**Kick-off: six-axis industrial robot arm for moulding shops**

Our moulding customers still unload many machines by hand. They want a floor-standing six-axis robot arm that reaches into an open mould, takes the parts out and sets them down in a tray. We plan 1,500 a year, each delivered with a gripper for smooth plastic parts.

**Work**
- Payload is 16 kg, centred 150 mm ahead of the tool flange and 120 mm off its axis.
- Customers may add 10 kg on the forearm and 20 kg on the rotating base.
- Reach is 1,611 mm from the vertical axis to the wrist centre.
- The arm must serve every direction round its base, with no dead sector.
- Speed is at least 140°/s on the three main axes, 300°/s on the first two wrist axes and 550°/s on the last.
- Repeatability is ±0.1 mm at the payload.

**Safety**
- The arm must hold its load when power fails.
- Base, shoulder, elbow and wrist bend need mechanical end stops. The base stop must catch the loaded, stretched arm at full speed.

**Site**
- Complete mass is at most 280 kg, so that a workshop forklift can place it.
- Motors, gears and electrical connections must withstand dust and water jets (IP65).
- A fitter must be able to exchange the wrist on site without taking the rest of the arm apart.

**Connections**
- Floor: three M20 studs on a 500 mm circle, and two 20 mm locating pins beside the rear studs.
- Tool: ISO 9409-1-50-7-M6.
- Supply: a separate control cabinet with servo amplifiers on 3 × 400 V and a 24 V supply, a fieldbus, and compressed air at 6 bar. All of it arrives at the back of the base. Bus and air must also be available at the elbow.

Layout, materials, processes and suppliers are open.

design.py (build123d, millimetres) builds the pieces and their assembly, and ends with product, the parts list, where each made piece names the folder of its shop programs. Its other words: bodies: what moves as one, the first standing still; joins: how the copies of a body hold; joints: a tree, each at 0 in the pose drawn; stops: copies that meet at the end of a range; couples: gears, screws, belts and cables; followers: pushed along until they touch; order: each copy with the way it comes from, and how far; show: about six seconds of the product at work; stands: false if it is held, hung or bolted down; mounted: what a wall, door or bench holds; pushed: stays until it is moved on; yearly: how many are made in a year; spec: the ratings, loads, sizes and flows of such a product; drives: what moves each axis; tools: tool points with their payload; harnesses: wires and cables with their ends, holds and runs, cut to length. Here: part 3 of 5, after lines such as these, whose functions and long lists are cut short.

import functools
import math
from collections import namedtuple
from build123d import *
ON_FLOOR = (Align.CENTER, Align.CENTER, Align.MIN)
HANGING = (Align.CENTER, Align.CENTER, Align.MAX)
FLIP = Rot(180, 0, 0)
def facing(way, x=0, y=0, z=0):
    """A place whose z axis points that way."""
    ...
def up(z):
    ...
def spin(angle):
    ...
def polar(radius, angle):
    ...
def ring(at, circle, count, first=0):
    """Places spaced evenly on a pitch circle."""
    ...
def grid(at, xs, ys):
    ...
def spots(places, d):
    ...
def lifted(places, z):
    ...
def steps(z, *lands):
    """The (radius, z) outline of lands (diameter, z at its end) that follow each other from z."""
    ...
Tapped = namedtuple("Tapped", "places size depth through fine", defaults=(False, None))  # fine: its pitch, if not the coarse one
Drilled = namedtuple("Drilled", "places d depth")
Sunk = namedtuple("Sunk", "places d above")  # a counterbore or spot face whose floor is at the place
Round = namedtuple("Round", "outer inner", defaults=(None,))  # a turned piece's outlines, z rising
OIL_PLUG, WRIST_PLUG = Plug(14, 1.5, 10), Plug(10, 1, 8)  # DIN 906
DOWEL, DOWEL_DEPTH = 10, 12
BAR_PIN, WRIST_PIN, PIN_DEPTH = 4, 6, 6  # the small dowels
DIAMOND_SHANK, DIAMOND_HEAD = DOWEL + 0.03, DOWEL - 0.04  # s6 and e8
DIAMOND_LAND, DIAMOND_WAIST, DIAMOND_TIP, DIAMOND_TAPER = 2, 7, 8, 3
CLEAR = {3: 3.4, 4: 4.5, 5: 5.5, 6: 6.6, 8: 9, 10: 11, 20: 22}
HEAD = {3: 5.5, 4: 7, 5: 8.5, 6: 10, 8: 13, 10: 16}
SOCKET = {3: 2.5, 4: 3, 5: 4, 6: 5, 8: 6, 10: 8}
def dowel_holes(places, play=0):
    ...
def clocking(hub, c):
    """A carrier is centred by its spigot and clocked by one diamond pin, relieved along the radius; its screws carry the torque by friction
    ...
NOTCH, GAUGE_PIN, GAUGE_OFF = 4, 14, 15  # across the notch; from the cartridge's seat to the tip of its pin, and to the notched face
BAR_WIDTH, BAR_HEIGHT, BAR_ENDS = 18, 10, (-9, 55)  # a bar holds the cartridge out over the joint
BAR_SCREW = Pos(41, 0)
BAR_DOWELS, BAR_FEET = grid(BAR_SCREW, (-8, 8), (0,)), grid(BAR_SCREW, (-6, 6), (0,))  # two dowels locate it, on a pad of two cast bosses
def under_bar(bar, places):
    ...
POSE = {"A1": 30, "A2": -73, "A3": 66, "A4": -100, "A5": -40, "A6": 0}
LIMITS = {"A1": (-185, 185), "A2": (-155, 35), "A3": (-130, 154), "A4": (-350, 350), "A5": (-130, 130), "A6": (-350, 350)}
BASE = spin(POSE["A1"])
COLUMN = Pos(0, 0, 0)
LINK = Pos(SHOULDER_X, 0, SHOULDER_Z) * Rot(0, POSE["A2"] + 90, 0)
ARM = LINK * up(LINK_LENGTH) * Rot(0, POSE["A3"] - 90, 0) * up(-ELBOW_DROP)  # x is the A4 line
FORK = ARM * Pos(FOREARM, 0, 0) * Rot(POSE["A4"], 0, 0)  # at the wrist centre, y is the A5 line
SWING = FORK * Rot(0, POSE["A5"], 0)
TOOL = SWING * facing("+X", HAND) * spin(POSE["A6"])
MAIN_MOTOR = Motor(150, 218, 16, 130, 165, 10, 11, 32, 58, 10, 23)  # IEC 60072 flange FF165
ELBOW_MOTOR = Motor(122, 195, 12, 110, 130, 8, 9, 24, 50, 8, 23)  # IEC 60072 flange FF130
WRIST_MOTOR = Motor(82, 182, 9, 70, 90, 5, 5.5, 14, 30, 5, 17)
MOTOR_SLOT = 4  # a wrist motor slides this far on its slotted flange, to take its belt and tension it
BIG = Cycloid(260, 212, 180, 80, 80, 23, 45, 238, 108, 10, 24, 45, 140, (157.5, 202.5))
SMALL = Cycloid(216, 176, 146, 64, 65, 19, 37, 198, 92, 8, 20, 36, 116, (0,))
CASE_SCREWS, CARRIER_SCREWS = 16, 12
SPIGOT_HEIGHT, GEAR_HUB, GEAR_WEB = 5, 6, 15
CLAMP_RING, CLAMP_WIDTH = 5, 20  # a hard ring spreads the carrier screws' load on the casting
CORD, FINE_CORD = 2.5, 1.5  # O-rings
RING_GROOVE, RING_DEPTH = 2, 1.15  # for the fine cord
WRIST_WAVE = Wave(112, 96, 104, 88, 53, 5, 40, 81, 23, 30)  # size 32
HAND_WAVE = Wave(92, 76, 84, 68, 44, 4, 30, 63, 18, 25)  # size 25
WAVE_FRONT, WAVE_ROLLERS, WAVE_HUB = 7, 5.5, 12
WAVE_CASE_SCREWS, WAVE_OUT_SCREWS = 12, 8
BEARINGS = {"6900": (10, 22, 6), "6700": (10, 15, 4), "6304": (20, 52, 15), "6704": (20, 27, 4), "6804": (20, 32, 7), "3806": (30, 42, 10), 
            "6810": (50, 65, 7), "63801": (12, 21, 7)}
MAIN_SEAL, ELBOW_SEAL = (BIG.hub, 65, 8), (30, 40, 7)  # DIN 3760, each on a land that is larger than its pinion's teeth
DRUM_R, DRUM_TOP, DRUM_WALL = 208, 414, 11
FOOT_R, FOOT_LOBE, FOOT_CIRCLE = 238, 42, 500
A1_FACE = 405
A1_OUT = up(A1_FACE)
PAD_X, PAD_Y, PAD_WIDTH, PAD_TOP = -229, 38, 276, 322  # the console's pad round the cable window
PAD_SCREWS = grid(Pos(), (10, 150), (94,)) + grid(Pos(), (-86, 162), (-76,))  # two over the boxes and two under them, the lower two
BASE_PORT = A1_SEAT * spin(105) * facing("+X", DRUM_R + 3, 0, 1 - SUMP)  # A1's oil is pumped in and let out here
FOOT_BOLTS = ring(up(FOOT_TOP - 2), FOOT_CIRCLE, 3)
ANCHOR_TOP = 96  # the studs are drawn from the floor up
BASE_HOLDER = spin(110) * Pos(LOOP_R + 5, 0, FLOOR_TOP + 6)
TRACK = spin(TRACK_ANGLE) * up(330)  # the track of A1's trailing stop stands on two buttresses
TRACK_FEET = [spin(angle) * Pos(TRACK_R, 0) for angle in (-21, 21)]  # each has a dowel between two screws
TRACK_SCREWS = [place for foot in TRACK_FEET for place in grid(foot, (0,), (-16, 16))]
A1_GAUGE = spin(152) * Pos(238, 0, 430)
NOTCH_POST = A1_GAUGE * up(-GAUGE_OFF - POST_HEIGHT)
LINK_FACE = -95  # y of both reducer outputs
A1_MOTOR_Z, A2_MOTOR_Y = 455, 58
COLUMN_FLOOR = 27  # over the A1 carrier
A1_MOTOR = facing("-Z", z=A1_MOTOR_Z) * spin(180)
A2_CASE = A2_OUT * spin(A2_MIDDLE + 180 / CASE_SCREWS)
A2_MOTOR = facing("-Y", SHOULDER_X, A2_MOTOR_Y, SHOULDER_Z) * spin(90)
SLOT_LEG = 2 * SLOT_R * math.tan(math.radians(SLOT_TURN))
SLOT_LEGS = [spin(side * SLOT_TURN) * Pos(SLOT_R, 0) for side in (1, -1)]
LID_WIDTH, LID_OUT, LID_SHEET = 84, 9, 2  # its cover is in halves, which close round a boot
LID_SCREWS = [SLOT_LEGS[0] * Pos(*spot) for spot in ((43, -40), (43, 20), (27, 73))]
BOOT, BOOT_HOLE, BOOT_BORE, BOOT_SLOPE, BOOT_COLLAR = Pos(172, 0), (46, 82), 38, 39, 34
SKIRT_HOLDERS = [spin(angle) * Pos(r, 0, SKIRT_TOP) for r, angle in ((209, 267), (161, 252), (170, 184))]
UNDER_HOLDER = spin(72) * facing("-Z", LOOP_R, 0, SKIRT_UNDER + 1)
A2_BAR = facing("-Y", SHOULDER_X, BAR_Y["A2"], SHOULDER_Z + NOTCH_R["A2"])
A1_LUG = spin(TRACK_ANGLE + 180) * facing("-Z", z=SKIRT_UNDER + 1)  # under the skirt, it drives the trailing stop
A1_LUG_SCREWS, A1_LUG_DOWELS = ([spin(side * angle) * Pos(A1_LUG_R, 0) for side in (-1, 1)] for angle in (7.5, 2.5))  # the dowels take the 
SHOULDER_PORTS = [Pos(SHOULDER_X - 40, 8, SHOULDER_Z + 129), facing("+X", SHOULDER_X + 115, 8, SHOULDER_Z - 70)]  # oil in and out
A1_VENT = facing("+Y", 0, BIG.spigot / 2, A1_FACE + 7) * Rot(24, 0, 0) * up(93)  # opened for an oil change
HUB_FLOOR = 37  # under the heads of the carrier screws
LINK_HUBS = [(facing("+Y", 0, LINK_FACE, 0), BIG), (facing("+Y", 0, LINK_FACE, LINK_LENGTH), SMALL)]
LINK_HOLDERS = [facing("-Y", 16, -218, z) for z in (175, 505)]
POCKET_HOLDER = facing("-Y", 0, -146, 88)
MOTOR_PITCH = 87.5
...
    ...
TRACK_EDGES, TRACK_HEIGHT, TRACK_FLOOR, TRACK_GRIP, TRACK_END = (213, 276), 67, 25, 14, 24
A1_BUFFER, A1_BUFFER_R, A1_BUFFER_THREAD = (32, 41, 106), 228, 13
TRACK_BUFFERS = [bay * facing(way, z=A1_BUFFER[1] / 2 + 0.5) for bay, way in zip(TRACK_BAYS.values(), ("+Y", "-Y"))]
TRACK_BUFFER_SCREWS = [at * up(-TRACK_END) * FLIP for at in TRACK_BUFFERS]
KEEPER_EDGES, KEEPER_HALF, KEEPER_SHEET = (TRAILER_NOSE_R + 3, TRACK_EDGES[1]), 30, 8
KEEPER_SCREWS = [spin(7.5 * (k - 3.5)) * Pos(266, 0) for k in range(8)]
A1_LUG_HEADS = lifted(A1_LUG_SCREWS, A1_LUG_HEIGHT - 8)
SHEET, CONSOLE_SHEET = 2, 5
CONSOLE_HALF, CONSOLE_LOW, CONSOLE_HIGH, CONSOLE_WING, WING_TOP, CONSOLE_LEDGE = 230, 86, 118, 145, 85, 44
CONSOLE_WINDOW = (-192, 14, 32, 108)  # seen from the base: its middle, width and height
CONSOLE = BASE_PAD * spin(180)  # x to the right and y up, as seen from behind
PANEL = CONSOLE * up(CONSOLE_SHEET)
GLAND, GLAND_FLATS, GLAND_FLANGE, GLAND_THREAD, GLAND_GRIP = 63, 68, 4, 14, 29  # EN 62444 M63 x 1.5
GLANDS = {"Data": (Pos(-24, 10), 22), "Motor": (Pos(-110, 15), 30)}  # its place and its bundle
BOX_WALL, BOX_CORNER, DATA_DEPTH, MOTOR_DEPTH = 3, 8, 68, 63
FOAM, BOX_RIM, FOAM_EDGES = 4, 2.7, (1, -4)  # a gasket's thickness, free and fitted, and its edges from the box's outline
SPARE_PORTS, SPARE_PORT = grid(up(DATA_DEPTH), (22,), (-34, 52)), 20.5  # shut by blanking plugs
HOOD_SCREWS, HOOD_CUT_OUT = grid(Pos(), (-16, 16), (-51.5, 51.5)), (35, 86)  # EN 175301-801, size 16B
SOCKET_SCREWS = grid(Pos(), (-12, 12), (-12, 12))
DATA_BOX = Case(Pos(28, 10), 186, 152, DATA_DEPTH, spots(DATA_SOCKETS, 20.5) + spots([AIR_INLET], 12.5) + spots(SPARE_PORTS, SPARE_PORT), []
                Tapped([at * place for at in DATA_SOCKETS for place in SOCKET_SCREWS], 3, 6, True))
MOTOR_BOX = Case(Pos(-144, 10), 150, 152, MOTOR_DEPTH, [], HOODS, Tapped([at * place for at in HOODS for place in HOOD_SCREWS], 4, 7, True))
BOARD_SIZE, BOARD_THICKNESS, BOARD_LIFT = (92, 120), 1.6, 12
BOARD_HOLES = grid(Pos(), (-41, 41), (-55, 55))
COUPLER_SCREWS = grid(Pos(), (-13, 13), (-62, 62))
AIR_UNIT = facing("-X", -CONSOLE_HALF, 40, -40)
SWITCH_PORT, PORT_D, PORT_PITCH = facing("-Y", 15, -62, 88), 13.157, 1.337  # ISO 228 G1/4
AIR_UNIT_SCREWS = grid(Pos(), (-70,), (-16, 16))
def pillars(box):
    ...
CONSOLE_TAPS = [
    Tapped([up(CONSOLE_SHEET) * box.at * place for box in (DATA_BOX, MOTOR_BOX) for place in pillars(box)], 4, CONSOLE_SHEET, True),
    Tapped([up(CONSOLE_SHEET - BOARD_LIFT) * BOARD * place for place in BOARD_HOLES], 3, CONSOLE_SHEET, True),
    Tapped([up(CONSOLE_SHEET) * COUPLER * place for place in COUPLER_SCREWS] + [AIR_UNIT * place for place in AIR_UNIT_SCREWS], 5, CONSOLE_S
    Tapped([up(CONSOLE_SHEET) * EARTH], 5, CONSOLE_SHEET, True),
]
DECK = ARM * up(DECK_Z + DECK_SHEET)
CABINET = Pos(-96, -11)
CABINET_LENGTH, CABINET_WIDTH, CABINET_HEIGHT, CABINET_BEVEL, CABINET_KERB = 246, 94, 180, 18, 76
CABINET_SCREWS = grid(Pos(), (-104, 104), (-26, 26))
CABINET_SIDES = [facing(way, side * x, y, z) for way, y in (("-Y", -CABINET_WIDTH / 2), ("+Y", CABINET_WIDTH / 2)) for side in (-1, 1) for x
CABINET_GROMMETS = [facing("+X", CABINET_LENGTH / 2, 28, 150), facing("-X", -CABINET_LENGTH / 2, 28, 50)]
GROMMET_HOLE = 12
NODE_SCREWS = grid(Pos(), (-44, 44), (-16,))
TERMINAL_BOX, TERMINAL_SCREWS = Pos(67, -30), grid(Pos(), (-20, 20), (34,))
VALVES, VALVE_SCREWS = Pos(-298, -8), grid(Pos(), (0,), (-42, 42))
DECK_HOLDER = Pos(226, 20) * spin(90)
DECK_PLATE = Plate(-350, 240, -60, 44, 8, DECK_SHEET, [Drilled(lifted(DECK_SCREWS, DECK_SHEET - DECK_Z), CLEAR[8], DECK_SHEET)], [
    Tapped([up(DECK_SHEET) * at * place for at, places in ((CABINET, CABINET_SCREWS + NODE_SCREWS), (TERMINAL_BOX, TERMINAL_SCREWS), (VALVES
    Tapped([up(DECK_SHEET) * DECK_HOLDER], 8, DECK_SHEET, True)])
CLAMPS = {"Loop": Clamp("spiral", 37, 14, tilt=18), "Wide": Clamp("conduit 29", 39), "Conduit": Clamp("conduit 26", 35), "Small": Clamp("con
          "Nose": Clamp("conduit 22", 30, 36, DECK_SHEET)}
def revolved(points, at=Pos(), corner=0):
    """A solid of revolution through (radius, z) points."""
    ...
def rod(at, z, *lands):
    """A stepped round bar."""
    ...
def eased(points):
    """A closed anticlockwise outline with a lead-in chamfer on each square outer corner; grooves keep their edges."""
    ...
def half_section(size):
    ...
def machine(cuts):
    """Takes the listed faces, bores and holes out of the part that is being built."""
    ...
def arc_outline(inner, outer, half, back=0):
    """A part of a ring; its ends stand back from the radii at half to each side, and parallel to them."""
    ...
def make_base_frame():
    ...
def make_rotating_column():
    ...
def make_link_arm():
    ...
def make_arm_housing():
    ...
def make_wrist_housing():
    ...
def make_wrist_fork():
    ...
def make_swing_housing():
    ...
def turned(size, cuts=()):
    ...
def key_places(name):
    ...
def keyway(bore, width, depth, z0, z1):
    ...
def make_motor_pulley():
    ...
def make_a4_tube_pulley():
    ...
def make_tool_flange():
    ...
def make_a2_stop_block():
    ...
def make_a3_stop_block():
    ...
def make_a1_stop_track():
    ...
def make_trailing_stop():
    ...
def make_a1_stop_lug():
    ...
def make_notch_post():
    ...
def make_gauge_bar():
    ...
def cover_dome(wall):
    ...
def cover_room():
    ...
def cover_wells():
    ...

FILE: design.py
def make_belt_cover():
    with BuildPart() as cover:
        add(cover_dome(0))
        add(cover_room(), mode=Mode.SUBTRACT)
        add(cover_wells(), mode=Mode.SUBTRACT)
    return cover.part


GASKET_OPENING, GASKET_NOTCH = 68, 16


def make_cover_gasket():
    with BuildPart() as gasket:
        with BuildSketch():
            with Locations((CROSS_X / 2, 0)):
                SlotCenterToCenter(-CROSS_X, 2 * COVER_R)
                SlotCenterToCenter(-CROSS_X, GASKET_OPENING, mode=Mode.SUBTRACT)
            with Locations(*COVER_SCREWS):
                Circle(CLEAR[4] / 2, mode=Mode.SUBTRACT)
            with Locations(ROLLER):
                Circle(GASKET_NOTCH / 2, mode=Mode.SUBTRACT)
        extrude(amount=GASKET)
    return gasket.part

# ---------------------------------------------------------------- Connection boxes: their pillars set the squeeze of the foam
# Every cable enters through a gland in the console, so each box is closed to the cable room.


def box_dome(box, wall):
    with BuildPart() as dome:
        with BuildSketch(Plane.XY.offset(BOX_RIM)):
            RectangleRounded(box.width - 2 * wall, box.height - 2 * wall, BOX_CORNER - wall)
        extrude(amount=box.depth - BOX_RIM - wall, taper=1.3)
        fillet(dome.edges().group_by(Axis.Z)[-1], 4 - wall)
    return dome.part


def box_room(box):
    """The hollow, less the bosses behind the connectors' screws, with the openings in the lid."""
    with BuildPart() as room:
        add(box_dome(box, BOX_WALL))
        with Locations(*box.taps.places):
            Cone(box.taps.size, box.taps.size + 0.7, box.taps.depth, align=HANGING, mode=Mode.SUBTRACT)
        with BuildSketch(Plane.XY.offset(box.depth)):
            for x, y, d in [*box.holes, *spots(pillars(box), CLEAR[4])]:
                with Locations((x, y)):
                    Circle(d / 2)
            for at in box.windows:
                with Locations((at.position.X, at.position.Y)):
                    RectangleRounded(*HOOD_CUT_OUT, 3)
        extrude(amount=-BOX_WALL)
    return room.part


def connection_box(box):
    with BuildPart() as piece:
        add(box_dome(box, 0))
        add(box_room(box), mode=Mode.SUBTRACT)
        machine([box.taps])
    return piece.part


def box_gasket(box):
    with BuildPart() as gasket:
        with BuildSketch():
            for grow, mode in zip(FOAM_EDGES, (Mode.ADD, Mode.SUBTRACT)):
                RectangleRounded(box.width + 2 * grow, box.height + 2 * grow, BOX_CORNER + grow, mode=mode)
        extrude(amount=FOAM)
    return gasket.part


def make_data_box():
    return connection_box(DATA_BOX)


def make_motor_box():
    return connection_box(MOTOR_BOX)


def make_data_box_gasket():
    return box_gasket(DATA_BOX)


def make_motor_box_gasket():
    return box_gasket(MOTOR_BOX)


# ---------------------------------------------------------------- Sheet metal: the inner bend radius is one thickness

RELIEF = 1  # by which a wall stands back from the bend beside it


def wall_outline(width, height, sheet, bevel=0):
    """A wall as seen from outside, from the end of its bend up; bevel takes the upper left corner off, or the right one if negative."""
    left, right = max(bevel, 0), max(-bevel, 0)
    corners = [(-width / 2, 2 * sheet), (width / 2, 2 * sheet), (width / 2, height - right), (width / 2 - right, height), (left - width / 2, height), (-width / 2, height - left)]
    with BuildSketch() as outline:
        Polygon(*dict.fromkeys(corners), align=None)
    return outline.sketch


def pierced(outline, holes=(), windows=()):
    """An outline less round holes (x, y, d) and windows (x, y, width, height)."""
    with BuildSketch() as face:
        add(outline)
        for x, y, d in holes:
            with Locations((x, y)):
                Circle(d / 2, mode=Mode.SUBTRACT)
        for x, y, width, height in windows:
            with Locations((x, y)):
                RectangleRounded(width, height, 5, mode=Mode.SUBTRACT)
    return face.sketch


def panel(x0, x1, y0, y1):
    with BuildSketch() as outline:
        Polygon((x0, y0), (x1, y0), (x1, y1), (x0, y1), align=None)
    return outline.sketch


# The floor lies on z = 0 and the walls stand up from it. A wall: the way it faces in degrees, the distance of its outer face, its outline.
Tray = namedtuple("Tray", "sheet floor walls at")


def folded(tray):
    t = tray.sheet
    with BuildPart() as piece:
        extrude(tray.at * tray.floor, amount=t)
        for angle, distance, outline in tray.walls:
            face, box = tray.at * spin(angle) * facing("+X", distance), outline.bounding_box()
            extrude(face * outline, amount=-t)
            with BuildSketch(Plane(face * facing("+X", box.min.X, 2 * t, -2 * t))):
                Circle(2 * t)
                Circle(t, mode=Mode.SUBTRACT)
                Rectangle(2 * t, 2 * t, align=(Align.MAX, Align.MIN), mode=Mode.INTERSECT)
            extrude(amount=box.size.X)
    return piece.part


def console_tray():
    t, over = CONSOLE_SHEET, up(CONSOLE_SHEET) * Rot(0, 180, 0)
    half, top = CONSOLE_HALF - 2 * t, CONSOLE_HIGH - 2 * t
    floor = pierced(panel(-half, half, -CONSOLE_LOW, top), spots(PAD_SCREWS, CLEAR[8]) + spots([over * at for at, _ in GLANDS.values()], GLAND + 0.5), [CONSOLE_WINDOW])
    ledge = pierced(wall_outline(2 * (half - RELIEF), CONSOLE_LEDGE, t), [(0, t - PAD_X, 2 * DRUM_R + 12)], [(-NOTCH_POST.position.Y, CONSOLE_LEDGE, 24, 2 * (CONSOLE_LEDGE - 12))])
    wings = [panel(-CONSOLE_LOW, WING_TOP, 2 * t, CONSOLE_WING), panel(-WING_TOP, CONSOLE_LOW, 2 * t, CONSOLE_WING)]
    return Tray(t, floor, [(90, CONSOLE_HIGH, ledge), (0, CONSOLE_HALF, wings[0]), (180, CONSOLE_HALF, wings[1])], over)


def cabinet_tray():
    half = CABINET_WIDTH / 2 - SHEET
    x, y = CABINET_LENGTH / 2 - 2 * SHEET, half - 2 * SHEET
    floor = pierced(panel(-x, x, -y, y), spots(CABINET_SCREWS + NODE_SCREWS, CLEAR[5]) + spots([CABINET.inverse() * place for place in DECK_SCREWS[:2]], 15))
    ends = [pierced(wall_outline(2 * (y - RELIEF), CABINET_HEIGHT - SHEET - 0.5, SHEET, way * (CABINET_BEVEL - 5)), [(way * at.position.Y, at.position.Z, GROMMET_HOLE)])
            for way, at in zip((1, -1), CABINET_GROMMETS)]
    kerb = wall_outline(2 * (x - RELIEF), CABINET_KERB, SHEET)
    return Tray(SHEET, floor, [(90, half, kerb), (270, half, kerb), (0, CABINET_LENGTH / 2, ends[0]), (180, CABINET_LENGTH / 2, ends[1])], Pos())


CLINCH_HOLE = 5.4
CLINCH_HOLES = [Drilled(lifted(CABINET_SIDES, -SHEET), CLINCH_HOLE, SHEET)]


def tapped_tray(tray, taps):
    with BuildPart() as piece:
        add(folded(tray))
        machine(taps)
    return piece.part


def make_console():
    return tapped_tray(console_tray(), CONSOLE_TAPS)


def make_cabinet_tray():
    return tapped_tray(cabinet_tray(), CLINCH_HOLES)


def make_cabinet_hood():
    with BuildPart() as hood:
        for less, mode in ((0, Mode.ADD), (SHEET, Mode.SUBTRACT)):
            half, top, bevel = CABINET_WIDTH / 2 - less, CABINET_HEIGHT - less, CABINET_BEVEL - less * (2 - math.sqrt(2))
            with BuildSketch(Plane.YZ) as end:
                Polygon((-half, 1 - less), (half, 1 - less), (half, top), (bevel - half, top), (-half, top - bevel), align=None)
                fillet([v for v in end.vertices() if v.Y > 1], 2 * SHEET - less)
            extrude(amount=CABINET_LENGTH / 2, both=True, mode=mode)
        machine([Drilled(CABINET_SIDES, 5, SHEET)])
    return hood.part


def plate_outline(plate):
    with BuildSketch() as outline:
        add(panel(plate.x0, plate.x1, plate.y0, plate.y1))
        fillet(outline.vertices(), plate.corner)
    return outline.sketch


def flat_plate(plate):
    with BuildPart() as piece:
        extrude(plate_outline(plate), amount=plate.thickness)
        machine(plate.holes + plate.tapped)
    return piece.part


def make_deck_plate():
    return flat_plate(DECK_PLATE)


def make_gripper_plate():
    return flat_plate(GRIPPER_PLATE)


Blank = namedtuple("Blank", "outline thickness")


def ring_blank(bore, d, holes, thickness):
    with BuildSketch() as disc:
        Circle(d / 2)
    return Blank(pierced(disc.sketch, [(0, 0, bore), *holes]), thickness)


def clamp_blank(c):
    return ring_blank(c.out_circle - CLAMP_WIDTH - 4, c.out_circle + CLAMP_WIDTH, spots(ring(Pos(), c.out_circle, CARRIER_SCREWS, 15), c.screw + 0.5), CLAMP_RING)


def retainer_blank():
    return ring_blank(*RETAINER, spots(RETAINER_SCREWS, CLEAR[3]), SHEET)


def hatch_blank():
    with BuildSketch() as outline:
        RectangleRounded(*HATCH_SIZE, 7)
    return Blank(pierced(outline.sketch, spots(HATCH_SCREWS, CLEAR[4])), SHEET)


def lid_blank():
    with BuildSketch() as outline:
        with Locations(SLOT_LEGS[0] * Pos(LID_OUT, 0)):
            SlotCenterToCenter(SLOT_LEG, LID_WIDTH, rotation=90)
        split(bisect_by=Plane.ZX.offset(0.1))
        with Locations(BOOT):
            SlotOverall(*BOOT_HOLE[::-1], rotation=90, mode=Mode.SUBTRACT)
    return Blank(pierced(outline.sketch, spots(LID_SCREWS, CLEAR[5])), LID_SHEET)


def keeper_blank():
    return Blank(pierced(arc_outline(*KEEPER_EDGES, KEEPER_HALF), spots(KEEPER_SCREWS, CLEAR[8])), KEEPER_SHEET)


def cut_out(blank):
    with BuildPart() as piece:
        extrude(blank.outline, amount=blank.thickness)
    return piece.part


def make_main_clamp_ring():
    return cut_out(clamp_blank(BIG))


def make_elbow_clamp_ring():
    return cut_out(clamp_blank(SMALL))


def make_bearing_retainer():
    return cut_out(retainer_blank())


def make_belt_hatch():
    return cut_out(hatch_blank())


def make_hatch_gasket():
    return cut_out(Blank(pierced(hatch_blank().outline, windows=[(0, 0, *HATCH_WINDOW)]), GASKET))


def make_skirt_cover():
    return cut_out(lid_blank())


def make_a1_stop_keeper():
    return cut_out(keeper_blank())


def make_resolver_board():
    with BuildPart() as board:
        with BuildSketch():
            Rectangle(*BOARD_SIZE)
            with Locations(*BOARD_HOLES):
                Circle(1.6, mode=Mode.SUBTRACT)
        extrude(amount=BOARD_THICKNESS)
    return board.part


# ---------------------------------------------------------------- Bought: servo motors, flange face at z = 0


def tube(bore, d, z0, z1):
    return revolved([(bore / 2, z0), (d / 2, z0), (d / 2, z1), (bore / 2, z1)])


def motor_sockets(m):
    """The mouths of the angled power and resolver sockets."""
    out = m.side / 2 + m.plug / 2 + 5
    if m is WRIST_MOTOR:
        return [Pos(out, y, 44 - m.length) for y in (-12, 12)]
    return [facing("+Y", out, 26, z - m.length) for z in (62, 22)]


def motor_zones(m):
    """Outer diameter, start and end of rotor core, brake and resolver."""
    return [(round(d * m.side), -round(a * m.length), -round(b * m.length)) for d, a, b in ((0.5, 0.6, 0.15), (0.66, 0.82, 0.68), (0.42, 0.96, 0.87))]


@functools.cache
def motor_stator(m):
    cap = -round(0.72 * m.length)
    core, brake, resolver = motor_zones(m)
    with BuildPart() as stator:
        for z0, z1, less, corner in ((0, -m.plate, 0, 0.07), (-m.plate, cap, 2, 0.1), (cap, -m.length, 0, 0.1 if m is WRIST_MOTOR else 0.22)):
            with BuildSketch(Plane.XY.offset(z0)) as outline:
                Rectangle(m.side - less, m.side - less)
                chamfer(outline.vertices(), round(corner * m.side))
            extrude(amount=z1 - z0)
        chamfer(stator.edges().group_by(Axis.Z)[0], 4)
        with BuildSketch(Plane.XY.offset(-m.plate)):  # flutes for the key
            with PolarLocations(m.circle / 2 + 15, 4, 45):
                SlotCenterToCenter(30, HEAD[m.screw] + 5)
        extrude(amount=-m.length, mode=Mode.SUBTRACT)
        add([rod(Pos(), 0, (m.pilot - 0.02, 3)), rod(Pos(), -m.length, (round(0.24 * m.side), -m.length - round(0.07 * m.side)))])
        for mouth in motor_sockets(m):
            heel = (mouth * up(-26)).position
            add([rod(mouth, -26, (m.plug + 1, -11), (m.plug, 0)), rod(facing("+X", 0, heel.Y, heel.Z), m.side / 2 - 3, (m.plug + 4, heel.X + m.plug / 2 + 2))])
        with BuildSketch(), PolarLocations(m.circle / 2, 4, 45, rotate=False):
            SlotCenterToCenter(MOTOR_SLOT, m.hole, rotation=90) if m is WRIST_MOTOR else Circle(m.hole / 2)
        extrude(amount=-m.plate, mode=Mode.SUBTRACT)
        add([rod(Pos(), resolver[1], (m.shaft + 4.06, 3)), rod(Pos(), core[1] - 0.1, (core[0] + 1, core[2] + 0.1))], mode=Mode.SUBTRACT)
        add([rod(Pos(), z0, (d, z1)) for d, z0, z1 in (brake, resolver)], mode=Mode.SUBTRACT)
    return stator.part


@functools.cache
def motor_rotor(m):
    core, _, resolver = motor_zones(m)
    with BuildPart() as rotor:
        add(rod(Pos(), resolver[1] + 1, (m.shaft + 4, core[1]), (core[0], core[2]), (m.shaft + 4, 4), (m.shaft, m.reach)))
        add(keyway(m.shaft, m.key, 2, 8, m.reach - 3))
        add(rod(Pos(), m.reach - 14, (6, m.reach)), mode=Mode.SUBTRACT)
    return rotor.part


@functools.cache
def motor_brake(m):
    return tube(m.shaft + 5, *motor_zones(m)[1])


@functools.cache
def motor_resolver(m):
    return tube(m.shaft + 5, *motor_zones(m)[2])


# ---------------------------------------------------------------- Bought: cycloidal reducers; cranks and discs ride with the carrier, clear of the pins


def cycloid_scale(c):
    """Radii and levels of a frame size from those of the large one."""
    return (lambda r: round(r * c.pilot / BIG.pilot)), (lambda z: round(z * c.length / BIG.length))


def seal_groove(bore, z0):
    return tube(bore, bore + 2.8 * CORD, z0, z0 + 0.8 * CORD)


@functools.cache
def cycloid_case(c):
    r, z = cycloid_scale(c)
    with BuildPart() as case:
        add(revolved(eased(steps(-c.length, (c.pilot - 0.03, -c.seat), (c.flange, -c.front), (c.pilot, -5))
                           + steps(-5, (c.carrier + 0.2, z(-10)), (2 * r(96), z(-22)), (2 * r(91), z(-48)), (2 * r(96), -c.length)))))
        with Locations(up(z(-47))), PolarLocations(r(91), 40):
            Cylinder(3, z(24), align=ON_FLOOR)
        add(seal_groove(c.pilot + 2, -c.seat), mode=Mode.SUBTRACT)
        machine([Sunk(case_screws(c), HEAD[c.screw] + 1, c.screw), Drilled(case_screws(c), CLEAR[c.screw], c.seat - c.front), dowel_holes(case_dowels(c))])
    return case.part


def crank_places(c):
    return ring(Pos(), 2 * cycloid_scale(c)[0](46), 3)


@functools.cache
def cycloid_carrier(c):
    r, z = cycloid_scale(c)
    journal = 2 * r(80) - 0.06
    with BuildPart() as carrier:
        add([rod(Pos(), SPIGOT_HEIGHT, (c.spigot - 0.03, 0), (c.carrier, z(-10) + 0.05), (journal, z(-22))), rod(Pos(), z(-48), (journal, z(-60) - 0.05), (2 * r(86), z(-63)))])
        with Locations(up(z(-48))), PolarLocations(r(56), 3, 60):
            Cylinder(r(18), z(-22) - z(-48), align=ON_FLOOR)
        add(rod(Pos(), SPIGOT_HEIGHT, (c.hub + 3, z(-22)), (c.pinion + 3, -c.length)), mode=Mode.SUBTRACT)
        add([rod(place, z(-10), (2 * r(9), -c.length)) for place in crank_places(c)], mode=Mode.SUBTRACT)
        add(seal_groove(c.spigot + 4, -0.8 * CORD), mode=Mode.SUBTRACT)
        machine([Tapped(ring(Pos(), c.out_circle, CARRIER_SCREWS, 15), c.screw, 2 * c.screw, True), dowel_holes(ring(Pos(), c.pin_circle, 2))])
    return carrier.part


@functools.cache
def cycloid_bearing(c):
    r, z = cycloid_scale(c)
    return tube(2 * r(80), 2 * r(96), 0, z(12))


ECCENTRIC = 1.2


@functools.cache
def cycloid_crank(c):
    r, z = cycloid_scale(c)
    with BuildPart() as crank:
        add(rod(Pos(), z(-10), (2 * r(9), z(-65)), (2 * r(46) - c.pinion - 0.4, z(-77))))
        with Locations(*disc_places(c)):
            Cylinder(r(15), z(11), align=ON_FLOOR)
    return crank.part


@functools.cache
def cycloid_disc(c):
    r, z = cycloid_scale(c)
    mean = r(91) - 3.1 - 2 * ECCENTRIC
    with BuildPart() as disc:
        with BuildSketch():
            with BuildLine():
                for k in range(78):
                    ThreePointArc(*[polar(mean + lift * (-1) ** k, (k + part) * 180 / 39) for part, lift in ((0, 0), (0.5, ECCENTRIC), (1, 0))])
            make_face()
            Circle(r(18), mode=Mode.SUBTRACT)
            with Locations(*crank_places(c)):
                Circle(r(15), mode=Mode.SUBTRACT)
            with PolarLocations(r(56), 3, 60):
                Circle(r(18) + 2, mode=Mode.SUBTRACT)
        extrude(amount=z(11))
    return disc.part


def disc_places(c):
    z = cycloid_scale(c)[1]
    return [Pos(ECCENTRIC, 0, z(-35)), Pos(-ECCENTRIC, 0, z(-35) - z(11) - 1)]


def main_bearing_places(c):
    return [up(cycloid_scale(c)[1](level)) for level in (-22, -60)]


@functools.cache
def input_gear(c, m, reach, *land):
    """land: the outline of a seal land between hub and pinion."""
    stem = [*steps(4, (c.hub, m.reach + GEAR_HUB)), *land]
    with BuildPart() as gear:
        add(revolved(eased([*stem, *steps(stem[-1][1], (c.pinion, reach)), *steps(reach, (11, m.reach + GEAR_WEB), (CLEAR[6], m.reach + 1), (m.shaft + HUB_PLAY, 4))])))
        add(keyway(m.shaft, m.key, 2.3, 4, m.reach), mode=Mode.SUBTRACT)
    return gear.part


# ---------------------------------------------------------------- Bought: strain wave units with cross-roller bearing


def roller_groove(radius, depth):
    return [(radius, -WAVE_ROLLERS - abs(depth)), (radius + depth, -WAVE_ROLLERS), (radius, -WAVE_ROLLERS + abs(depth))]


def case_ring_z(w):
    return -w.seat - 4


HUB_RING_Z = -4


@functools.cache
def wave_case(w):
    bore, back = w.output / 2 + 0.1, -w.length
    with BuildPart() as case:
        add(revolved([*steps(back, *ringed(w.pilot, case_ring_z(w)), (w.pilot - 0.03, -w.seat), (w.flange, -WAVE_FRONT), (w.pilot, -1)), (bore, -1), *roller_groove(bore, 2.7)[::-1],
                      (bore, back + 10), *steps(back + 10, (w.cup + 2.2, back + 1), (w.centre + 4, back))]))
        machine([Drilled(ring(up(-WAVE_FRONT), w.circle, WAVE_CASE_SCREWS, 15), CLEAR[4], w.seat - WAVE_FRONT)])
    return case.part


@functools.cache
def wave_rollers(w):
    return revolved(roller_groove(w.output / 2, 2.8) + [(w.output / 2 - 2.8, -WAVE_ROLLERS)])


@functools.cache
def wave_flexspline(w):
    with BuildPart() as cup:
        add(revolved([*steps(1.5 - w.length, (w.cup + 2, -9)), (w.output / 2, -9), *roller_groove(w.output / 2, -2.86), (w.output / 2, 0),
                      *steps(0, (w.centre, HUB_RING_Z + RING_GROOVE), (w.centre + 2 * RING_DEPTH, HUB_RING_Z), (w.centre, -WAVE_HUB), (w.cup, 1.5 - w.length))]))
        machine([Tapped(ring(Pos(), w.out_circle, WAVE_OUT_SCREWS, 22.5), w.out_screw, WAVE_HUB, True)])
    return cup.part


def wave_generator(w, shaft, seat, bore):
    """seat: where the shaft lies in it; bore: its whole inner outline, z rising."""
    with BuildPart() as cam:
        add([rod(Pos(), 1.5 - w.length, (w.cup - 0.06, 10 - w.length)), rod(Pos(), bore[0][1], (shaft + 9, bore[-1][1]))])
        add([revolved([(0, bore[0][1]), *bore, (0, bore[-1][1])]), keyway(shaft, KEYS[shaft][0], KEYWAY, *seat)], mode=Mode.SUBTRACT)
    return cam.part


def make_a4_wave_generator():
    """It lies between the shaft's shoulder and a circlip."""
    back, front = (z - A4_FACE for z in A4_HUB)
    return wave_generator(WRIST_WAVE, 30, (back, front), steps(1.5 - WRIST_WAVE.length, (42, back), (30 + HUB_PLAY, front)))


def make_a5_wave_generator():
    floor, front = (z - FORK_GAP for z in A5_HUB)
    return wave_generator(WRIST_WAVE, 10, (floor, front), steps(floor - HUB_WEB, (CLEAR[4], floor), (10 + HUB_PLAY, front)))


def make_a6_wave_generator():
    back, floor = (z - A6_OUT.position.X for z in A6_HUB)
    return wave_generator(HAND_WAVE, 10, (back, floor), steps(back, (10 + HUB_PLAY, floor), (CLEAR[4], floor + HUB_WEB)))


# ---------------------------------------------------------------- Bought: gears, belts, bearings, seals and fasteners


@functools.cache
def mitre_gear(g):
    pitch_r, cone = MODULE * g.teeth / 2, MODULE * g.teeth / math.sqrt(2)  # the back cone is as long as the pitch cone
    small, root = 1 - g.face / cone, 1.25 * MODULE / math.sqrt(2)
    pressure = math.radians(20)

    def flank(height, side):
        roll = math.acos(min(cone * math.cos(pressure) / (cone + height), 1))
        angle = (math.pi * MODULE - BACKLASH) / (4 * cone) + math.tan(pressure) - pressure - math.tan(roll) + roll
        out = ((cone + height) * math.cos(angle) - cone) / math.sqrt(2)
        return Vector(pitch_r + out, side * (cone + height) * math.sin(angle), pitch_r - out)

    def tooth(size):
        left, right = ([flank(h * MODULE, side) * size for h in (-1.5, -0.75, 0.1, 1)] for side in (-1, 1))
        return Wire([Edge.make_line(left[0], left[1]), Edge.make_three_point_arc(*left[1:]), Edge.make_line(left[3], right[3]),
                     Edge.make_three_point_arc(*right[:0:-1]), Edge.make_line(right[1], right[0]), Edge.make_line(right[0], left[0])])

    with BuildPart() as gear:
        heel, toe = (pitch_r - root + 0.2, pitch_r + root + 0.2), ((pitch_r - root) * small - 0.2, (pitch_r + root) * small - 0.2)
        add(revolved([(0, g.front), (toe[0] - 1, g.front), toe, heel, (heel[0] - 2, heel[1] + 2), *steps(heel[1] + 2, (g.hub, g.back - 1), (min(g.hub, 1.24 * g.bore), g.back)), (0, g.back)]))
        with PolarLocations(0, g.teeth):
            add(Solid.make_loft([tooth(1), tooth(small)], True))
        bore = g.bore + HUB_PLAY if g is SMALL_MITRE else TIGHT_BORE[g.bore]
        add([rod(Pos(), 0, (bore, g.back)), keyway(g.bore, KEYS[g.bore][0], KEYWAY, 30 if g is HOLLOW_MITRE else 0, g.back)], mode=Mode.SUBTRACT)
        if g is HOLLOW_MITRE:  # carries the inner shaft's bearing
            add(rod(Pos(), 0, (BEARING_SEAT, 29)), mode=Mode.SUBTRACT)
    return gear.part


@functools.cache
def toothed_belt(d, centres):
    """Its teeth are drawn on the free strands."""
    with BuildPart() as belt:
        with BuildSketch():
            SlotCenterToCenter(centres, d + 2 * BELT_BACK)
            SlotCenterToCenter(centres, d, mode=Mode.SUBTRACT)
            with GridLocations(BELT_PITCH, d - 0.4, int((centres - 24) / BELT_PITCH), 2):
                Circle(1.5)
        extrude(amount=BELT_WIDTH)
    return belt.part


def make_shaft_coupling():
    with BuildPart() as coupling:
        add(turned(Round(steps(4, (25, 44)), steps(4, (WRIST_MOTOR.shaft - 0.02, 30.5), (10 + HUB_PLAY, 44)))))
        add([keyway(WRIST_MOTOR.shaft, WRIST_MOTOR.key, 2.3, 4, 30), spin(POSE["A4"]) * keyway(10, KEYS[10][0], KEYWAY, 31, 44)], mode=Mode.SUBTRACT)
    return coupling.part


@functools.cache
def bearing(name, outer):
    bore, d, width = BEARINGS[name]
    race = bore + 0.32 * (d - bore)
    return turned(Round(steps(0, (d, width)), steps(0, (race + 0.1, width)))) if outer else tube(bore, race, 0, width)


@functools.cache
def lip_seal(shaft, seat, width):
    r, lip = seat / 2 + 0.1, shaft / 2  # its rubber skin is oversize
    t = min((seat - shaft) / 14, 1)
    return revolved([(lip, width - 2 * t), (lip + t, 0), (r, 0), (r, width), (r - 2 * t, width), (r - 2 * t, 2 * t), (lip + 3 * t, 2 * t), (lip + 2 * t, width - t), (lip, width - t)])


@functools.cache
def o_ring(bore, cord=CORD):
    with BuildPart() as seal:
        Torus((bore + cord) / 2, cord / 2)
    return seal.part


@functools.cache
def parallel_key(d):
    with BuildPart() as key:
        with BuildSketch():
            SlotOverall(*KEYS[d][::-1], rotation=90)
        extrude(amount=KEY_HEIGHT)
    return key.part


@functools.cache
def circlip(d):
    with BuildPart() as clip:
        add(tube(CLIPS[d][0], CLIPS[d][2], 0, CLIPS[d][1]))
        Box(d, 2, 4, align=(Align.MAX, Align.CENTER, Align.CENTER), mode=Mode.SUBTRACT)
    return clip.part


@functools.cache
def screw(d, length):
    with BuildPart() as bolt:
        add(revolved([(0, -length), (d * 0.44, -length), (d / 2, d * 0.06 - length), (d / 2, 0), (HEAD[d] / 2, 0), (HEAD[d] / 2, 0.9 * d), (HEAD[d] / 2 - 0.1 * d, d), (0, d)]))
        with BuildSketch(Plane.XY.offset(d)):
            RegularPolygon(SOCKET[d] / 2, 6, major_radius=False)
        extrude(amount=-0.55 * d, mode=Mode.SUBTRACT)
    return bolt.part


@functools.cache
def dowel(d, depth):
    """Half of it lies on each side of the joint."""
    return up(-depth) * rod(Pos(), 0, (d, 2 * depth))


@functools.cache
def make_diamond_pin():
    """Its round shank lies under z = 0; the head bears on two lands, at +y and -y."""
    with BuildPart() as pin:
        with BuildSketch():
            flank = [(DIAMOND_LAND / 2, -DOWEL / 2), (DIAMOND_WAIST / 2, 0), (DIAMOND_LAND / 2, DOWEL / 2)]
            Polygon(*flank, *[(-x, -y) for x, y in flank], align=None)
        extrude(amount=DOWEL_DEPTH)
        add(revolved([(0, 0), *steps(0, (DIAMOND_HEAD, DOWEL_DEPTH - DIAMOND_TAPER)), (DIAMOND_TIP / 2, DOWEL_DEPTH), (0, DOWEL_DEPTH)]), mode=Mode.INTERSECT)
        add(revolved(half_section(Round(steps(-DOWEL_DEPTH, (DIAMOND_SHANK, 0))))))
    return pin.part


def hexagon(flats, height, *rounds, bore=None):
    """A hexagon on z = 0 with round parts added and a bore taken out."""
    with BuildPart() as piece:
        with BuildSketch():
            RegularPolygon(flats / 2, 6, major_radius=False)
        extrude(amount=height)
        for part in rounds:
            add(part)
        if bore:
            add(bore, mode=Mode.SUBTRACT)
    return piece.part


@functools.cache
def pillar(d, length):
    return hexagon(HEAD[d], length, rod(Pos(), 0, (d, -CONSOLE_SHEET + 0.2)), bore=rod(Pos(), length, (d, length - 2 * d - 1)))


@functools.cache
def make_gauge_cartridge():
    """Its sprung pin is drawn back, and has 5 mm of stroke."""
    return hexagon(11, 5, revolved([(0, -GAUGE_PIN), *steps(2 - GAUGE_PIN, (3, -8), (8, 0), (10, 9), (13, 18)), (0, 18)]))


@functools.cache
def make_clinch_nut():
    return revolved([*steps(-0.9, (CLINCH_HOLE, 0), (7.9, 2)), *steps(2, (4, -0.9))])


@functools.cache
def oil_plug(size):
    with BuildPart() as plug:
        add(turned(Round(steps(-size.length, (size.thread, 0)))))
        add(hexagon(size.thread / 2, -size.length / 2), mode=Mode.SUBTRACT)
    return plug.part


@functools.cache
def buffer(stop):
    return unit([block(0, 0, 0, *stop.buffer), rod(Pos(), 0, (6, -BUFFER_STUD))])


@functools.cache
def make_a1_buffer():
    with BuildPart() as pad:
        add(block(0, 0, 0, *A1_BUFFER))
        add(rod(Pos(), 0, (8, A1_BUFFER_THREAD)), mode=Mode.SUBTRACT)
    return pad.part


@functools.cache
def make_a5_buffer():
    """Its slope lies flat on the head of the nose."""
    run, rise = polar(17.5, LIMITS["A5"][1] + A5_OVERRUN / 2)
    half = A5_BUFFER[0] / 2
    with BuildPart() as pad:
        with BuildSketch():
            SlotOverall(*A5_BUFFER[::-1], rotation=90)
        extrude(amount=15)
        with BuildSketch(Plane.XZ):
            Polygon((half, 3.2), (half, 3.2 + rise), (half + run, 3.2 + rise), align=None)
        extrude(amount=A5_BUFFER[1], both=True, mode=Mode.SUBTRACT)
        machine([Sunk(lifted(A5_BUFFER_SCREWS, 3), 8, 12), Drilled(lifted(A5_BUFFER_SCREWS, 3), CLEAR[4], 3)])
    return pad.part


# ---------------------------------------------------------------- Bought: plugs, holders and the integrator's units

PLUG_LENGTH = {23: 56, 17: 46}


@functools.cache
def round_plug(d):
    end = PLUG_LENGTH[d]
    return revolved(eased([*steps(-9, (d + 4, 8), (d + 1, end - 20), (d + 3, end - 10), (d - 6, end)), (0, end), (0, 0), *steps(0, (d, -9))]))


@functools.cache
def make_panel_socket():
    with BuildPart() as socket:
        with BuildSketch():
            RectangleRounded(32, 32, 4)
        extrude(amount=3)
        add(rod(Pos(), -8, (20, 0), (23, 20)))
        machine([Drilled(lifted(SOCKET_SCREWS, 3), CLEAR[3], 3)])
    return socket.part


def block(x, y, z, length, width, height, corner=2):
    """A housing with rounded edges, standing at z."""
    with BuildPart() as housing:
        with Locations((x, y, z)):
            Box(length, width, height, align=ON_FLOOR)
        fillet(housing.edges().filter_by(Axis.Z) + housing.edges().group_by(Axis.Z)[-1], corner)
    return housing.part


def unit(parts, screws=(), d=5, lug=4):
    """A bought unit from its housings, with the holes in its lugs."""
    with BuildPart() as whole:
        for part in parts:
            add(part)
        if screws:
            machine([Drilled(lifted(screws, lug), CLEAR[d], lug)])
    return whole.part


def latch_pins():
    return rod(facing("+X", z=31), -27, (5, 27))


@functools.cache
def make_bulkhead_housing():
    """Its locking lever is closed over the hood's two pins."""
    lever = [block(x, 0, 12, 3, 18, 25, 1) - latch_pins() for x in (-24, 24)]
    return unit([block(0, 0, 0, 43, 113, 4), block(0, 0, 0, 42, 92, 22), block(0, 0, -10, 33, 82, 14), block(0, 0, 10, 52, 30, 10), *lever], HOOD_SCREWS, 4)


@functools.cache
def make_plug_hood():
    return unit([block(0, 0, 22, 43, 93, 62, 6), latch_pins(), rod(facing("-Y", 0, 0, 60), 40, (22, 54), (24, 70), (19, 82))])


def clamp_eye(clamp):
    return up(clamp.d / 2 + clamp.foot) * Rot(clamp.tilt, 0, 0)


@functools.cache
def conduit_holder(kind):
    """A hinged clamp on an M8 stud; the conduit runs along y."""
    c = CLAMPS[kind]
    with BuildPart() as holder:
        add(rod(Pos(), -c.stud, (8, 0), (24, 5), (18, c.foot - 1)))
        with BuildSketch(Plane(clamp_eye(c) * facing("-Y"))):
            Circle(c.d / 2 + 4)
            RectangleRounded(c.d + 14, 10, 2)
        extrude(amount=11, both=True)
        add(rod(clamp_eye(c) * facing("-Y"), -20, (c.d, 20)), mode=Mode.SUBTRACT)
    return holder.part


def make_tie_mount():
    with BuildPart() as mount:
        add([rod(Pos(), -10, (8, 0)), block(0, 0, 0, 14, 11, 9, 1)])
        with Locations((0, 0, 4)):
            Box(7, 12, 3, mode=Mode.SUBTRACT)
    return mount.part


def make_bus_coupler():
    return unit([block(0, 0, 0, 44, 140, 5), block(0, 0, 0, 42, 108, 52, 4), rod(facing("-Y", 0, 0, 60), -48, (18, -30), (26, 30), (20, 52))], COUPLER_SCREWS, lug=5)


def make_air_service_unit():
    """A filter regulator on its wall bracket, with the nipple for the works' air; x is up."""
    return unit([block(-25, 0, 0, 110, 50, 5), block(15, 0, 0, 44, 48, 110), rod(facing("+X", 0, 0, 58), -60, (36, 36), (46, 70), (30, 80), (42, 146)),
                 block(15, -40, 76, 24, 44, 24) - rod(SWITCH_PORT, 0, (PORT_D, -15)), rod(facing("+Y", 15, 0, 58), 20, (17, 30), (10, 48))], AIR_UNIT_SCREWS, lug=5)


def make_pressure_switch():
    return unit([block(-2, -90, 60, 96, 56, 58, 6), block(54, -90, 63, 22, 50, 52, 8), rod(SWITCH_PORT, 0, (PORT_D, -12))])


def make_valve_block():
    return unit([block(0, 0, 0, 72, 98, 4), block(0, 0, 0, 72, 70, 34), *[block(0, y, 33, 62, 20, 26) for y in (-22, 0, 22)],
                 *[rod(Pos(x, y), 58, (11, 74)) for x in (-16, 16) for y in (-22, 0, 22)], rod(facing("-X", 0, -20, 16), 30, (16, 92)), rod(Pos(-78, -20), -52, (9, -30), (13, 14))], VALVE_SCREWS)


def make_terminal_box():
    return unit([block(0, 7, 0, 62, 70, 4), block(0, 0, 0, 64, 56, 84, 4), block(0, 0, 83, 60, 52, 54, 4)], TERMINAL_SCREWS)


def make_io_node():
    """Its terminals lie behind two cable glands, as the cabinet round it is not tight."""
    glands = [rod(facing(side, 0, 28, z), 30, (18, 55)) for side, z in (("+X", 148), ("-X", 48))]
    return unit([block(0, -16, 0, 104, 18, 4), block(12, -16, 0, 34, 18, 14), block(0, 2, 12, 70, 76, 150, 3), *glands], NODE_SCREWS)


def make_ejector():
    return unit([block(0, 0, 0, 44, 54, 4), block(0, 0, 0, 48, 28, 40, 4), rod(facing("-X", 0, 0, 24), 20, (28, 36))], grid(Pos(), (0,), (-20, 20)))

@functools.cache
def make_suction_cup():
    return hexagon(13, 6, revolved([(0, -GRIP_PLATE), (4, -GRIP_PLATE), (4, 30), (8, 32), (12, 36), (8, 40), (15, 47), (14, 47), (5, 41), (0, 41)]), bore=rod(Pos(), -10, (3, 50)))


def split_gland(bundle):
    """Its insert has a slit hole for each cable; they are drawn as one bore"""
    plate, back = 6 - GLAND_GRIP, -6 - GLAND_GRIP
    with BuildPart() as gland:
        add(hexagon(GLAND_FLATS, GLAND_FLANGE, rod(Pos(), 0, (GLAND, back)), bore=rod(Pos(), GLAND_FLANGE, (GLAND - 8, plate), (bundle, back))))
        add([place * screw(4, 8) for place in ring(up(plate), GLAND - 18, 4, 45)])
    return gland.part


def make_cable_boot():
    slope = Rot(BOOT_SLOPE - 90, 0, 0)
    with BuildPart() as boot:
        add(rod(slope, -26, (BOOT_BORE + 5, BOOT_COLLAR + 6)))
        split(bisect_by=Plane.XY.offset(LID_SHEET + 1))
        for z, grow, height in ((-2, 3, 2), (0, 0, LID_SHEET), (LID_SHEET, 3, 2)):
            with BuildSketch(Plane.XY.offset(z)):
                SlotOverall(*[side + 2 * grow for side in BOOT_HOLE[::-1]], rotation=90)
            extrude(amount=height)
        add(rod(slope, -60, (BOOT_BORE, 60)), mode=Mode.SUBTRACT)
    return boot.part


@functools.cache
def make_grommet():
    return revolved([*steps(-SHEET - 2, (GROMMET_HOLE + 3, -SHEET), (GROMMET_HOLE, 0), (GROMMET_HOLE + 3, 2)), *steps(2, (8, -SHEET - 2))])


@functools.cache
def make_blanking_plug():
    return rod(Pos(), -BOX_WALL - 2, (SPARE_PORT + 2, -BOX_WALL), (SPARE_PORT, 0), (SPARE_PORT + 4.5, 2))


# ---------------------------------------------------------------- Assembly

MOTORS = {"A1": A1_MOTOR, "A2": A2_MOTOR, "A3": ARM * A3_MOTOR, **{axis: ARM * at for axis, at in WRIST_MOTORS.items()}}
MOTOR_SIZES = {"A1": MAIN_MOTOR, "A2": MAIN_MOTOR, "A3": ELBOW_MOTOR, "A4": WRIST_MOTOR, "A5": WRIST_MOTOR, "A6": WRIST_MOTOR}
PLUGS = {axis: [at * mouth for mouth in motor_sockets(MOTOR_SIZES[axis])] for axis, at in MOTORS.items()}
HOLDERS = {"Loop": [BASE * BASE_HOLDER, UNDER_HOLDER], "Wide": [*SKIRT_HOLDERS[1:], LINK * POCKET_HOLDER, ARM * ARM_HOLDERS[0]],
           "Conduit": [SKIRT_HOLDERS[0], *[LINK * at for at in LINK_HOLDERS], ARM * ARM_HOLDERS[1], ARM * SIDE_HOLDER], "Small": [DECK * DECK_HOLDER], "Nose": [SWING * NOSE_HOLDER]}
OIL_PLUGS = [BASE * BASE_PORT * up(-2), *SHOULDER_PORTS, A1_VENT * up(-7), ARM * ARM_PORT * up(-21)]
WRIST_PLUGS = [*[FORK * at for at in FORK_PORTS], *[SWING * at * up(-1) for at in SWING_PORTS]]
GAUGE_BARS = [A2_BAR, ARM * A3_BAR, FORK * A4_BAR, SWING * A6_BAR]
GAUGES = [A1_GAUGE, *[bar * up(-BAR_HEIGHT) * FLIP for bar in GAUGE_BARS[:2]], GAUGE_BARS[2], FORK * A5_GAUGE, GAUGE_BARS[3]]
A2_BLOCK, A3_BLOCK, A1_TRACK = A2_CASE * stop_middle(A2_STOP), ARM * A3_CASE * stop_middle(A3_STOP), BASE * TRACK
FINE_RINGS = {"Wrist case": WRIST_WAVE.pilot - 2 * FINE_CORD, "Wrist hub": WRIST_WAVE.centre, "A6 case": HAND_WAVE.pilot - 2 * FINE_CORD, "A6 hub": HAND_WAVE.centre,
              "Cartridge": CARTRIDGE_D - 2 * FINE_CORD, "Trunnion": QUILL_D - 2 * FINE_CORD}
FORK_FACES = [FORK * side for side in FORK_SIDES.values()]
ROLLERS = [side * ROLLER for side in FORK_FACES]
REAR = BASE * PANEL
DATA_PANEL, MOTOR_PANEL, AIR_PANEL = REAR * DATA_BOX.at, REAR * MOTOR_BOX.at, BASE * CONSOLE * AIR_UNIT

if __name__ == "__main__":
    main, wrist = [MOTORS["A1"], MOTORS["A2"]], [MOTORS[axis] for axis in WRIST_MOTORS]
    big_cases, big_outs = [BASE * A1_OUT, A2_CASE], [A1_OUT, LINK * LINK_HUBS[0][0] * FLIP]
    small_case, small_out = ARM * A3_CASE, LINK * LINK_HUBS[1][0] * FLIP
    a2_ring = [A2_CASE * at for k, at in enumerate(case_screws(BIG)) if k not in A2_STOP.screws]
    a3_ring = [small_case * at for at in case_screws(SMALL)[1:-1]]
    dowels = [case * at for case, c in ((A2_CASE, BIG), (small_case, SMALL)) for at in case_dowels(c)]
    fine = {name: up(RING_GROOVE / 2) * o_ring(bore, FINE_CORD) for name, bore in FINE_RINGS.items()}
    neck = ARM * ARM_NOSE
    wave_cases, wave_outs = [FORK * A4_OUT, SWING * A5_OUT], [neck * up(WEB_Z) * FLIP, FORK * A5_OUT]
    cartridges = [side * Pos(CROSS_X, 0, -FORK_SIDE) for side in FORK_FACES]
    trunnion = SWING * facing("+Y")
    shafts = {"A4 drive tube": LINE, "A5 drive tube": LINE, "A6 drive shaft": LINE, "A5 cross shaft": A5_CROSS, "A6 cross shaft": A6_CROSS,
              "A6 middle shaft": A6_MIDDLE, "A6 input shaft": A6_INPUT, "A5 input shaft": A5_INPUT, "A4 input shaft": LINE, "A5 pinion shaft": LINE, "A6 pinion shaft": LINE}
    keys = [(d, at * seat) for name, at in shafts.items() for (d, _), seat in zip(SHAFTS[name].keys, key_places(name))]
    seals = {name: shafts[name] * up(land.back) * FLIP * lip_seal(*land.seal) for name, land in SEAL_LANDS.items()}
    small_bearings = [at * up(z) for at, levels in ((LINE, [SMALL_MITRE.back]), (A5_CROSS, [CARTRIDGE_Z, FORK_SIDE - 6]), (A6_CROSS, [CARTRIDGE_Z, FORK_SIDE - 6]),
                                                    (A6_MIDDLE, [QUILL_Z, FORK_SIDE - 6]), (A6_INPUT, [QUILL_Z, NOSE_SEAT_X]), (A5_INPUT, [CARTRIDGE_Z, FORK_SIDE - 6])) for z in levels]
    clips = [at * up(z) for at, levels in ((LINE, [SMALL_MITRE.front - 1]), (A5_CROSS, [LARGE_MITRE.front - 1, PULLEY_END]), (A6_CROSS, [SMALL_MITRE.front - 1, PULLEY_END]),
                                           (A6_MIDDLE, [SMALL_MITRE.front - 1, PULLEY_END]), (A6_INPUT, [SMALL_MITRE.front - 1, QUILL_END]), (A5_INPUT, [PULLEY_END])) for z in levels]
    cabinet = DECK * CABINET
    squeezed = 0.8 * GASKET

    assembly = Compound(children=[
        BASE * make_base_frame(),  # Base frame-1
        *[BASE * at * tube(21, 37, 0, 3) for at in FOOT_BOLTS],  # Anchor washer
        *[BASE * at * up(3) * hexagon(30, 18, bore=rod(Pos(), 0, (20, 18))) for at in FOOT_BOLTS],  # Anchor nut
        *[at * rod(Pos(), 0, (20, -ANCHOR_TOP)) for at in ring(BASE * up(ANCHOR_TOP), FOOT_CIRCLE, 3)],  # Anchor stud
        COLUMN * make_rotating_column(),  # Rotating column-1
        LINK * make_link_arm(),  # Link arm-1
        ARM * make_arm_housing(),  # Arm housing-1
        neck * make_wrist_housing(),  # Wrist housing-1
        FORK * make_wrist_fork(),  # Wrist fork-1
        SWING * make_swing_housing(),  # Swing housing-1
        TOOL * make_tool_flange(),  # Tool flange-1

        *[at * cycloid_case(BIG) for at in big_cases],  # Main reducer case
        *[at * cycloid_carrier(BIG) for at in big_outs],  # Main reducer carrier
        *[at * seat * cycloid_bearing(BIG) for at in big_cases for seat in main_bearing_places(BIG)],  # Main reducer bearing
        *[at * seat * cycloid_crank(BIG) for at in big_outs for seat in crank_places(BIG)],  # Main reducer crank
        *[at * seat * cycloid_disc(BIG) for at in big_outs for seat in disc_places(BIG)],  # Main reducer disc
        main[0] * input_gear(BIG, MAIN_MOTOR, A1_MOTOR_Z - A1_FACE + 77),  # A1 input gear-1
        main[1] * input_gear(BIG, MAIN_MOTOR, A2_MOTOR_Y - LINK_FACE - 65),  # A2 input gear-1
        *[at * up(0.3 * CORD - BIG.seat) * o_ring(BIG.pilot + 2) for at in big_cases],  # Main case O-ring
        *[at * up(-0.3 * CORD) * o_ring(BIG.spigot + 4) for at in big_outs],  # Main carrier O-ring
        *[at * up(z) * lip_seal(*MAIN_SEAL) for at, z in zip(main, (23, 5))],  # Main lip seal
        *[at * motor_stator(MAIN_MOTOR) for at in main],  # Main motor stator
        *[at * motor_rotor(MAIN_MOTOR) for at in main],  # Main motor rotor
        *[at * motor_brake(MAIN_MOTOR) for at in main],  # Main motor brake
        *[at * motor_resolver(MAIN_MOTOR) for at in main],  # Main motor resolver
        *[at * screw(10, 30) for motor in main for at in ring(motor * FLIP * up(MAIN_MOTOR.plate), MAIN_MOTOR.circle, 4, 45)],  # Main motor screw
        *[at * screw(10, 30) for at in [big_cases[0] * seat for seat in case_screws(BIG)] + a2_ring],  # Main case screw
        *[at * up(z) * make_main_clamp_ring() for at, z in zip(big_outs, (COLUMN_FLOOR, HUB_FLOOR))],  # Main clamp ring
        *[at * screw(10, 50) for at in ring(A1_OUT * up(COLUMN_FLOOR + CLAMP_RING), BIG.out_circle, CARRIER_SCREWS, 15)],  # Column screw
        *[at * screw(10, 60) for at in ring(big_outs[1] * up(HUB_FLOOR + CLAMP_RING), BIG.out_circle, CARRIER_SCREWS, 15)],  # Shoulder screw
        *[clocking(out * FLIP, c) * make_diamond_pin() for out, c in zip((*big_outs, small_out), (BIG, BIG, SMALL))],  # Diamond pin
        *[at * dowel(DOWEL, DOWEL_DEPTH) for at in dowels],  # Dowel
        A2_BLOCK * make_a2_stop_block(),  # A2 stop block-1
        *[A2_BLOCK * seat * screw(10, 55) for seat in stop_screws(A2_STOP)],  # A2 stop screw
        *[A2_BLOCK * seat * buffer(A2_STOP) for seat in stop_buffers(A2_STOP)],  # A2 buffer
        A1_TRACK * make_a1_stop_track(),  # A1 stop track-1
        *[A1_TRACK * at * up(TRACK_GRIP) * screw(10, 35) for at in TRACK_SCREWS],  # Track screw
        *[A1_TRACK * at * make_a1_buffer() for at in TRACK_BUFFERS],  # A1 buffer
        A1_TRACK * up(TRACK_FLOOR) * make_trailing_stop(),  # Trailing stop-1
        *[A1_TRACK * at * screw(8, 35) for at in TRACK_BUFFER_SCREWS],  # A1 buffer screw
        A1_TRACK * up(TRACK_HEIGHT) * make_a1_stop_keeper(),  # A1 stop keeper-1
        *[A1_TRACK * at * up(TRACK_HEIGHT + KEEPER_SHEET) * screw(8, 25) for at in KEEPER_SCREWS],  # Keeper screw
        *[at * seat * dowel(DOWEL, DOWEL_DEPTH) for at, seats in ((A1_TRACK, TRACK_FEET), (A1_LUG, A1_LUG_DOWELS)) for seat in seats],  # Stop dowel
        A1_LUG * make_a1_stop_lug(),  # A1 stop lug-1
        *[A1_LUG * at * screw(8, 30) for at in A1_LUG_HEADS],  # Lug screw

        small_case * cycloid_case(SMALL),  # Elbow reducer case-1
        small_out * cycloid_carrier(SMALL),  # Elbow reducer carrier-1
        *[small_case * seat * cycloid_bearing(SMALL) for seat in main_bearing_places(SMALL)],  # Elbow reducer bearing
        *[small_out * seat * cycloid_crank(SMALL) for seat in crank_places(SMALL)],  # Elbow reducer crank
        *[small_out * seat * cycloid_disc(SMALL) for seat in disc_places(SMALL)],  # Elbow reducer disc
        MOTORS["A3"] * input_gear(SMALL, ELBOW_MOTOR, A3_GEAR_END, *A3_LAND),  # A3 input gear-1
        *[MOTORS[axis] * up(MOTOR_SIZES[axis].reach + GEAR_WEB) * tube(6.7, 10, 0, 1) for axis in ("A1", "A2", "A3")],  # Sealing washer
        *[MOTORS[axis] * up(MOTOR_SIZES[axis].reach + GEAR_WEB + 1) * screw(6, 25) for axis in ("A1", "A2", "A3")],  # Input gear screw
        small_case * up(0.3 * CORD - SMALL.seat) * o_ring(SMALL.pilot + 2),  # Elbow case O-ring-1
        small_out * up(-0.3 * CORD) * o_ring(SMALL.spigot + 4),  # Elbow carrier O-ring-1
        MOTORS["A3"] * up(A3_SEAL_Z) * lip_seal(*ELBOW_SEAL),  # Elbow lip seal-1
        MOTORS["A3"] * motor_stator(ELBOW_MOTOR),  # Elbow motor stator-1
        MOTORS["A3"] * motor_rotor(ELBOW_MOTOR),  # Elbow motor rotor-1
        MOTORS["A3"] * motor_brake(ELBOW_MOTOR),  # Elbow motor brake-1
        MOTORS["A3"] * motor_resolver(ELBOW_MOTOR),  # Elbow motor resolver-1
        *[at * screw(8, 25) for at in ring(MOTORS["A3"] * FLIP * up(ELBOW_MOTOR.plate), ELBOW_MOTOR.circle, 4, 45)],  # Elbow motor screw
        *[at * screw(8, 25) for at in a3_ring],  # Elbow case screw
        small_out * up(HUB_FLOOR) * make_elbow_clamp_ring(),  # Elbow clamp ring-1
        *[at * screw(8, 55) for at in ring(small_out * up(HUB_FLOOR + CLAMP_RING), SMALL.out_circle, CARRIER_SCREWS, 15)],  # Elbow screw
        A3_BLOCK * make_a3_stop_block(),  # A3 stop block-1
        *[A3_BLOCK * seat * screw(8, 50) for seat in stop_screws(A3_STOP)],  # A3 stop screw
        *[A3_BLOCK * seat * buffer(A3_STOP) for seat in stop_buffers(A3_STOP)],  # A3 buffer
        *[FORK * at * make_a5_buffer() for at in A5_BUFFERS],  # A5 buffer
        *[FORK * at * seat * up(3) * screw(4, 10) for at in A5_BUFFERS for seat in A5_BUFFER_SCREWS],  # Buffer screw
        *[at * oil_plug(OIL_PLUG) for at in OIL_PLUGS],  # Oil plug
        *[at * oil_plug(WRIST_PLUG) for at in WRIST_PLUGS],  # Wrist oil plug
        *[at * make_gauge_cartridge() for at in GAUGES],  # Gauge cartridge
        *[at * make_gauge_bar() for at in GAUGE_BARS],  # Gauge bar
        *[at * BAR_SCREW * screw(5, 20) for at in GAUGE_BARS],  # Gauge screw
        *[seat * dowel(BAR_PIN, PIN_DEPTH) for at in GAUGE_BARS for seat in under_bar(at, BAR_DOWELS)],  # Gauge dowel
        BASE * NOTCH_POST * make_notch_post(),  # Notch post-1

        *[at * motor_stator(WRIST_MOTOR) for at in wrist],  # Wrist motor stator
        *[at * motor_rotor(WRIST_MOTOR) for at in wrist],  # Wrist motor rotor
        *[at * motor_brake(WRIST_MOTOR) for at in wrist],  # Wrist motor brake
        *[at * motor_resolver(WRIST_MOTOR) for at in wrist],  # Wrist motor resolver
        *[at * screw(5, 20) for motor in wrist for at in ring(motor * FLIP * up(WRIST_MOTOR.plate), WRIST_MOTOR.circle, 4, 45)],  # Wrist motor screw
        *[at * make_motor_pulley() for at in wrist[:2]],  # Motor pulley
        *[at * up(30.5) * tube(6.6, 22, 0, 2) for at in wrist[:2]],  # End washer
        *[at * up(32.5) * screw(6, 12) for at in wrist[:2]],  # End screw
        MOTORS["A6"] * make_shaft_coupling(),  # Shaft coupling-1
        *[at * Pos(0, side * MOTOR_PITCH / 2, 17) * spin(90) * toothed_belt(REAR_D, MOTOR_PITCH) for at, side in zip(wrist, (1, -1))],  # Motor belt
        LINE * up(A4_SEAT) * make_a4_tube_pulley(),  # A4 tube pulley-1
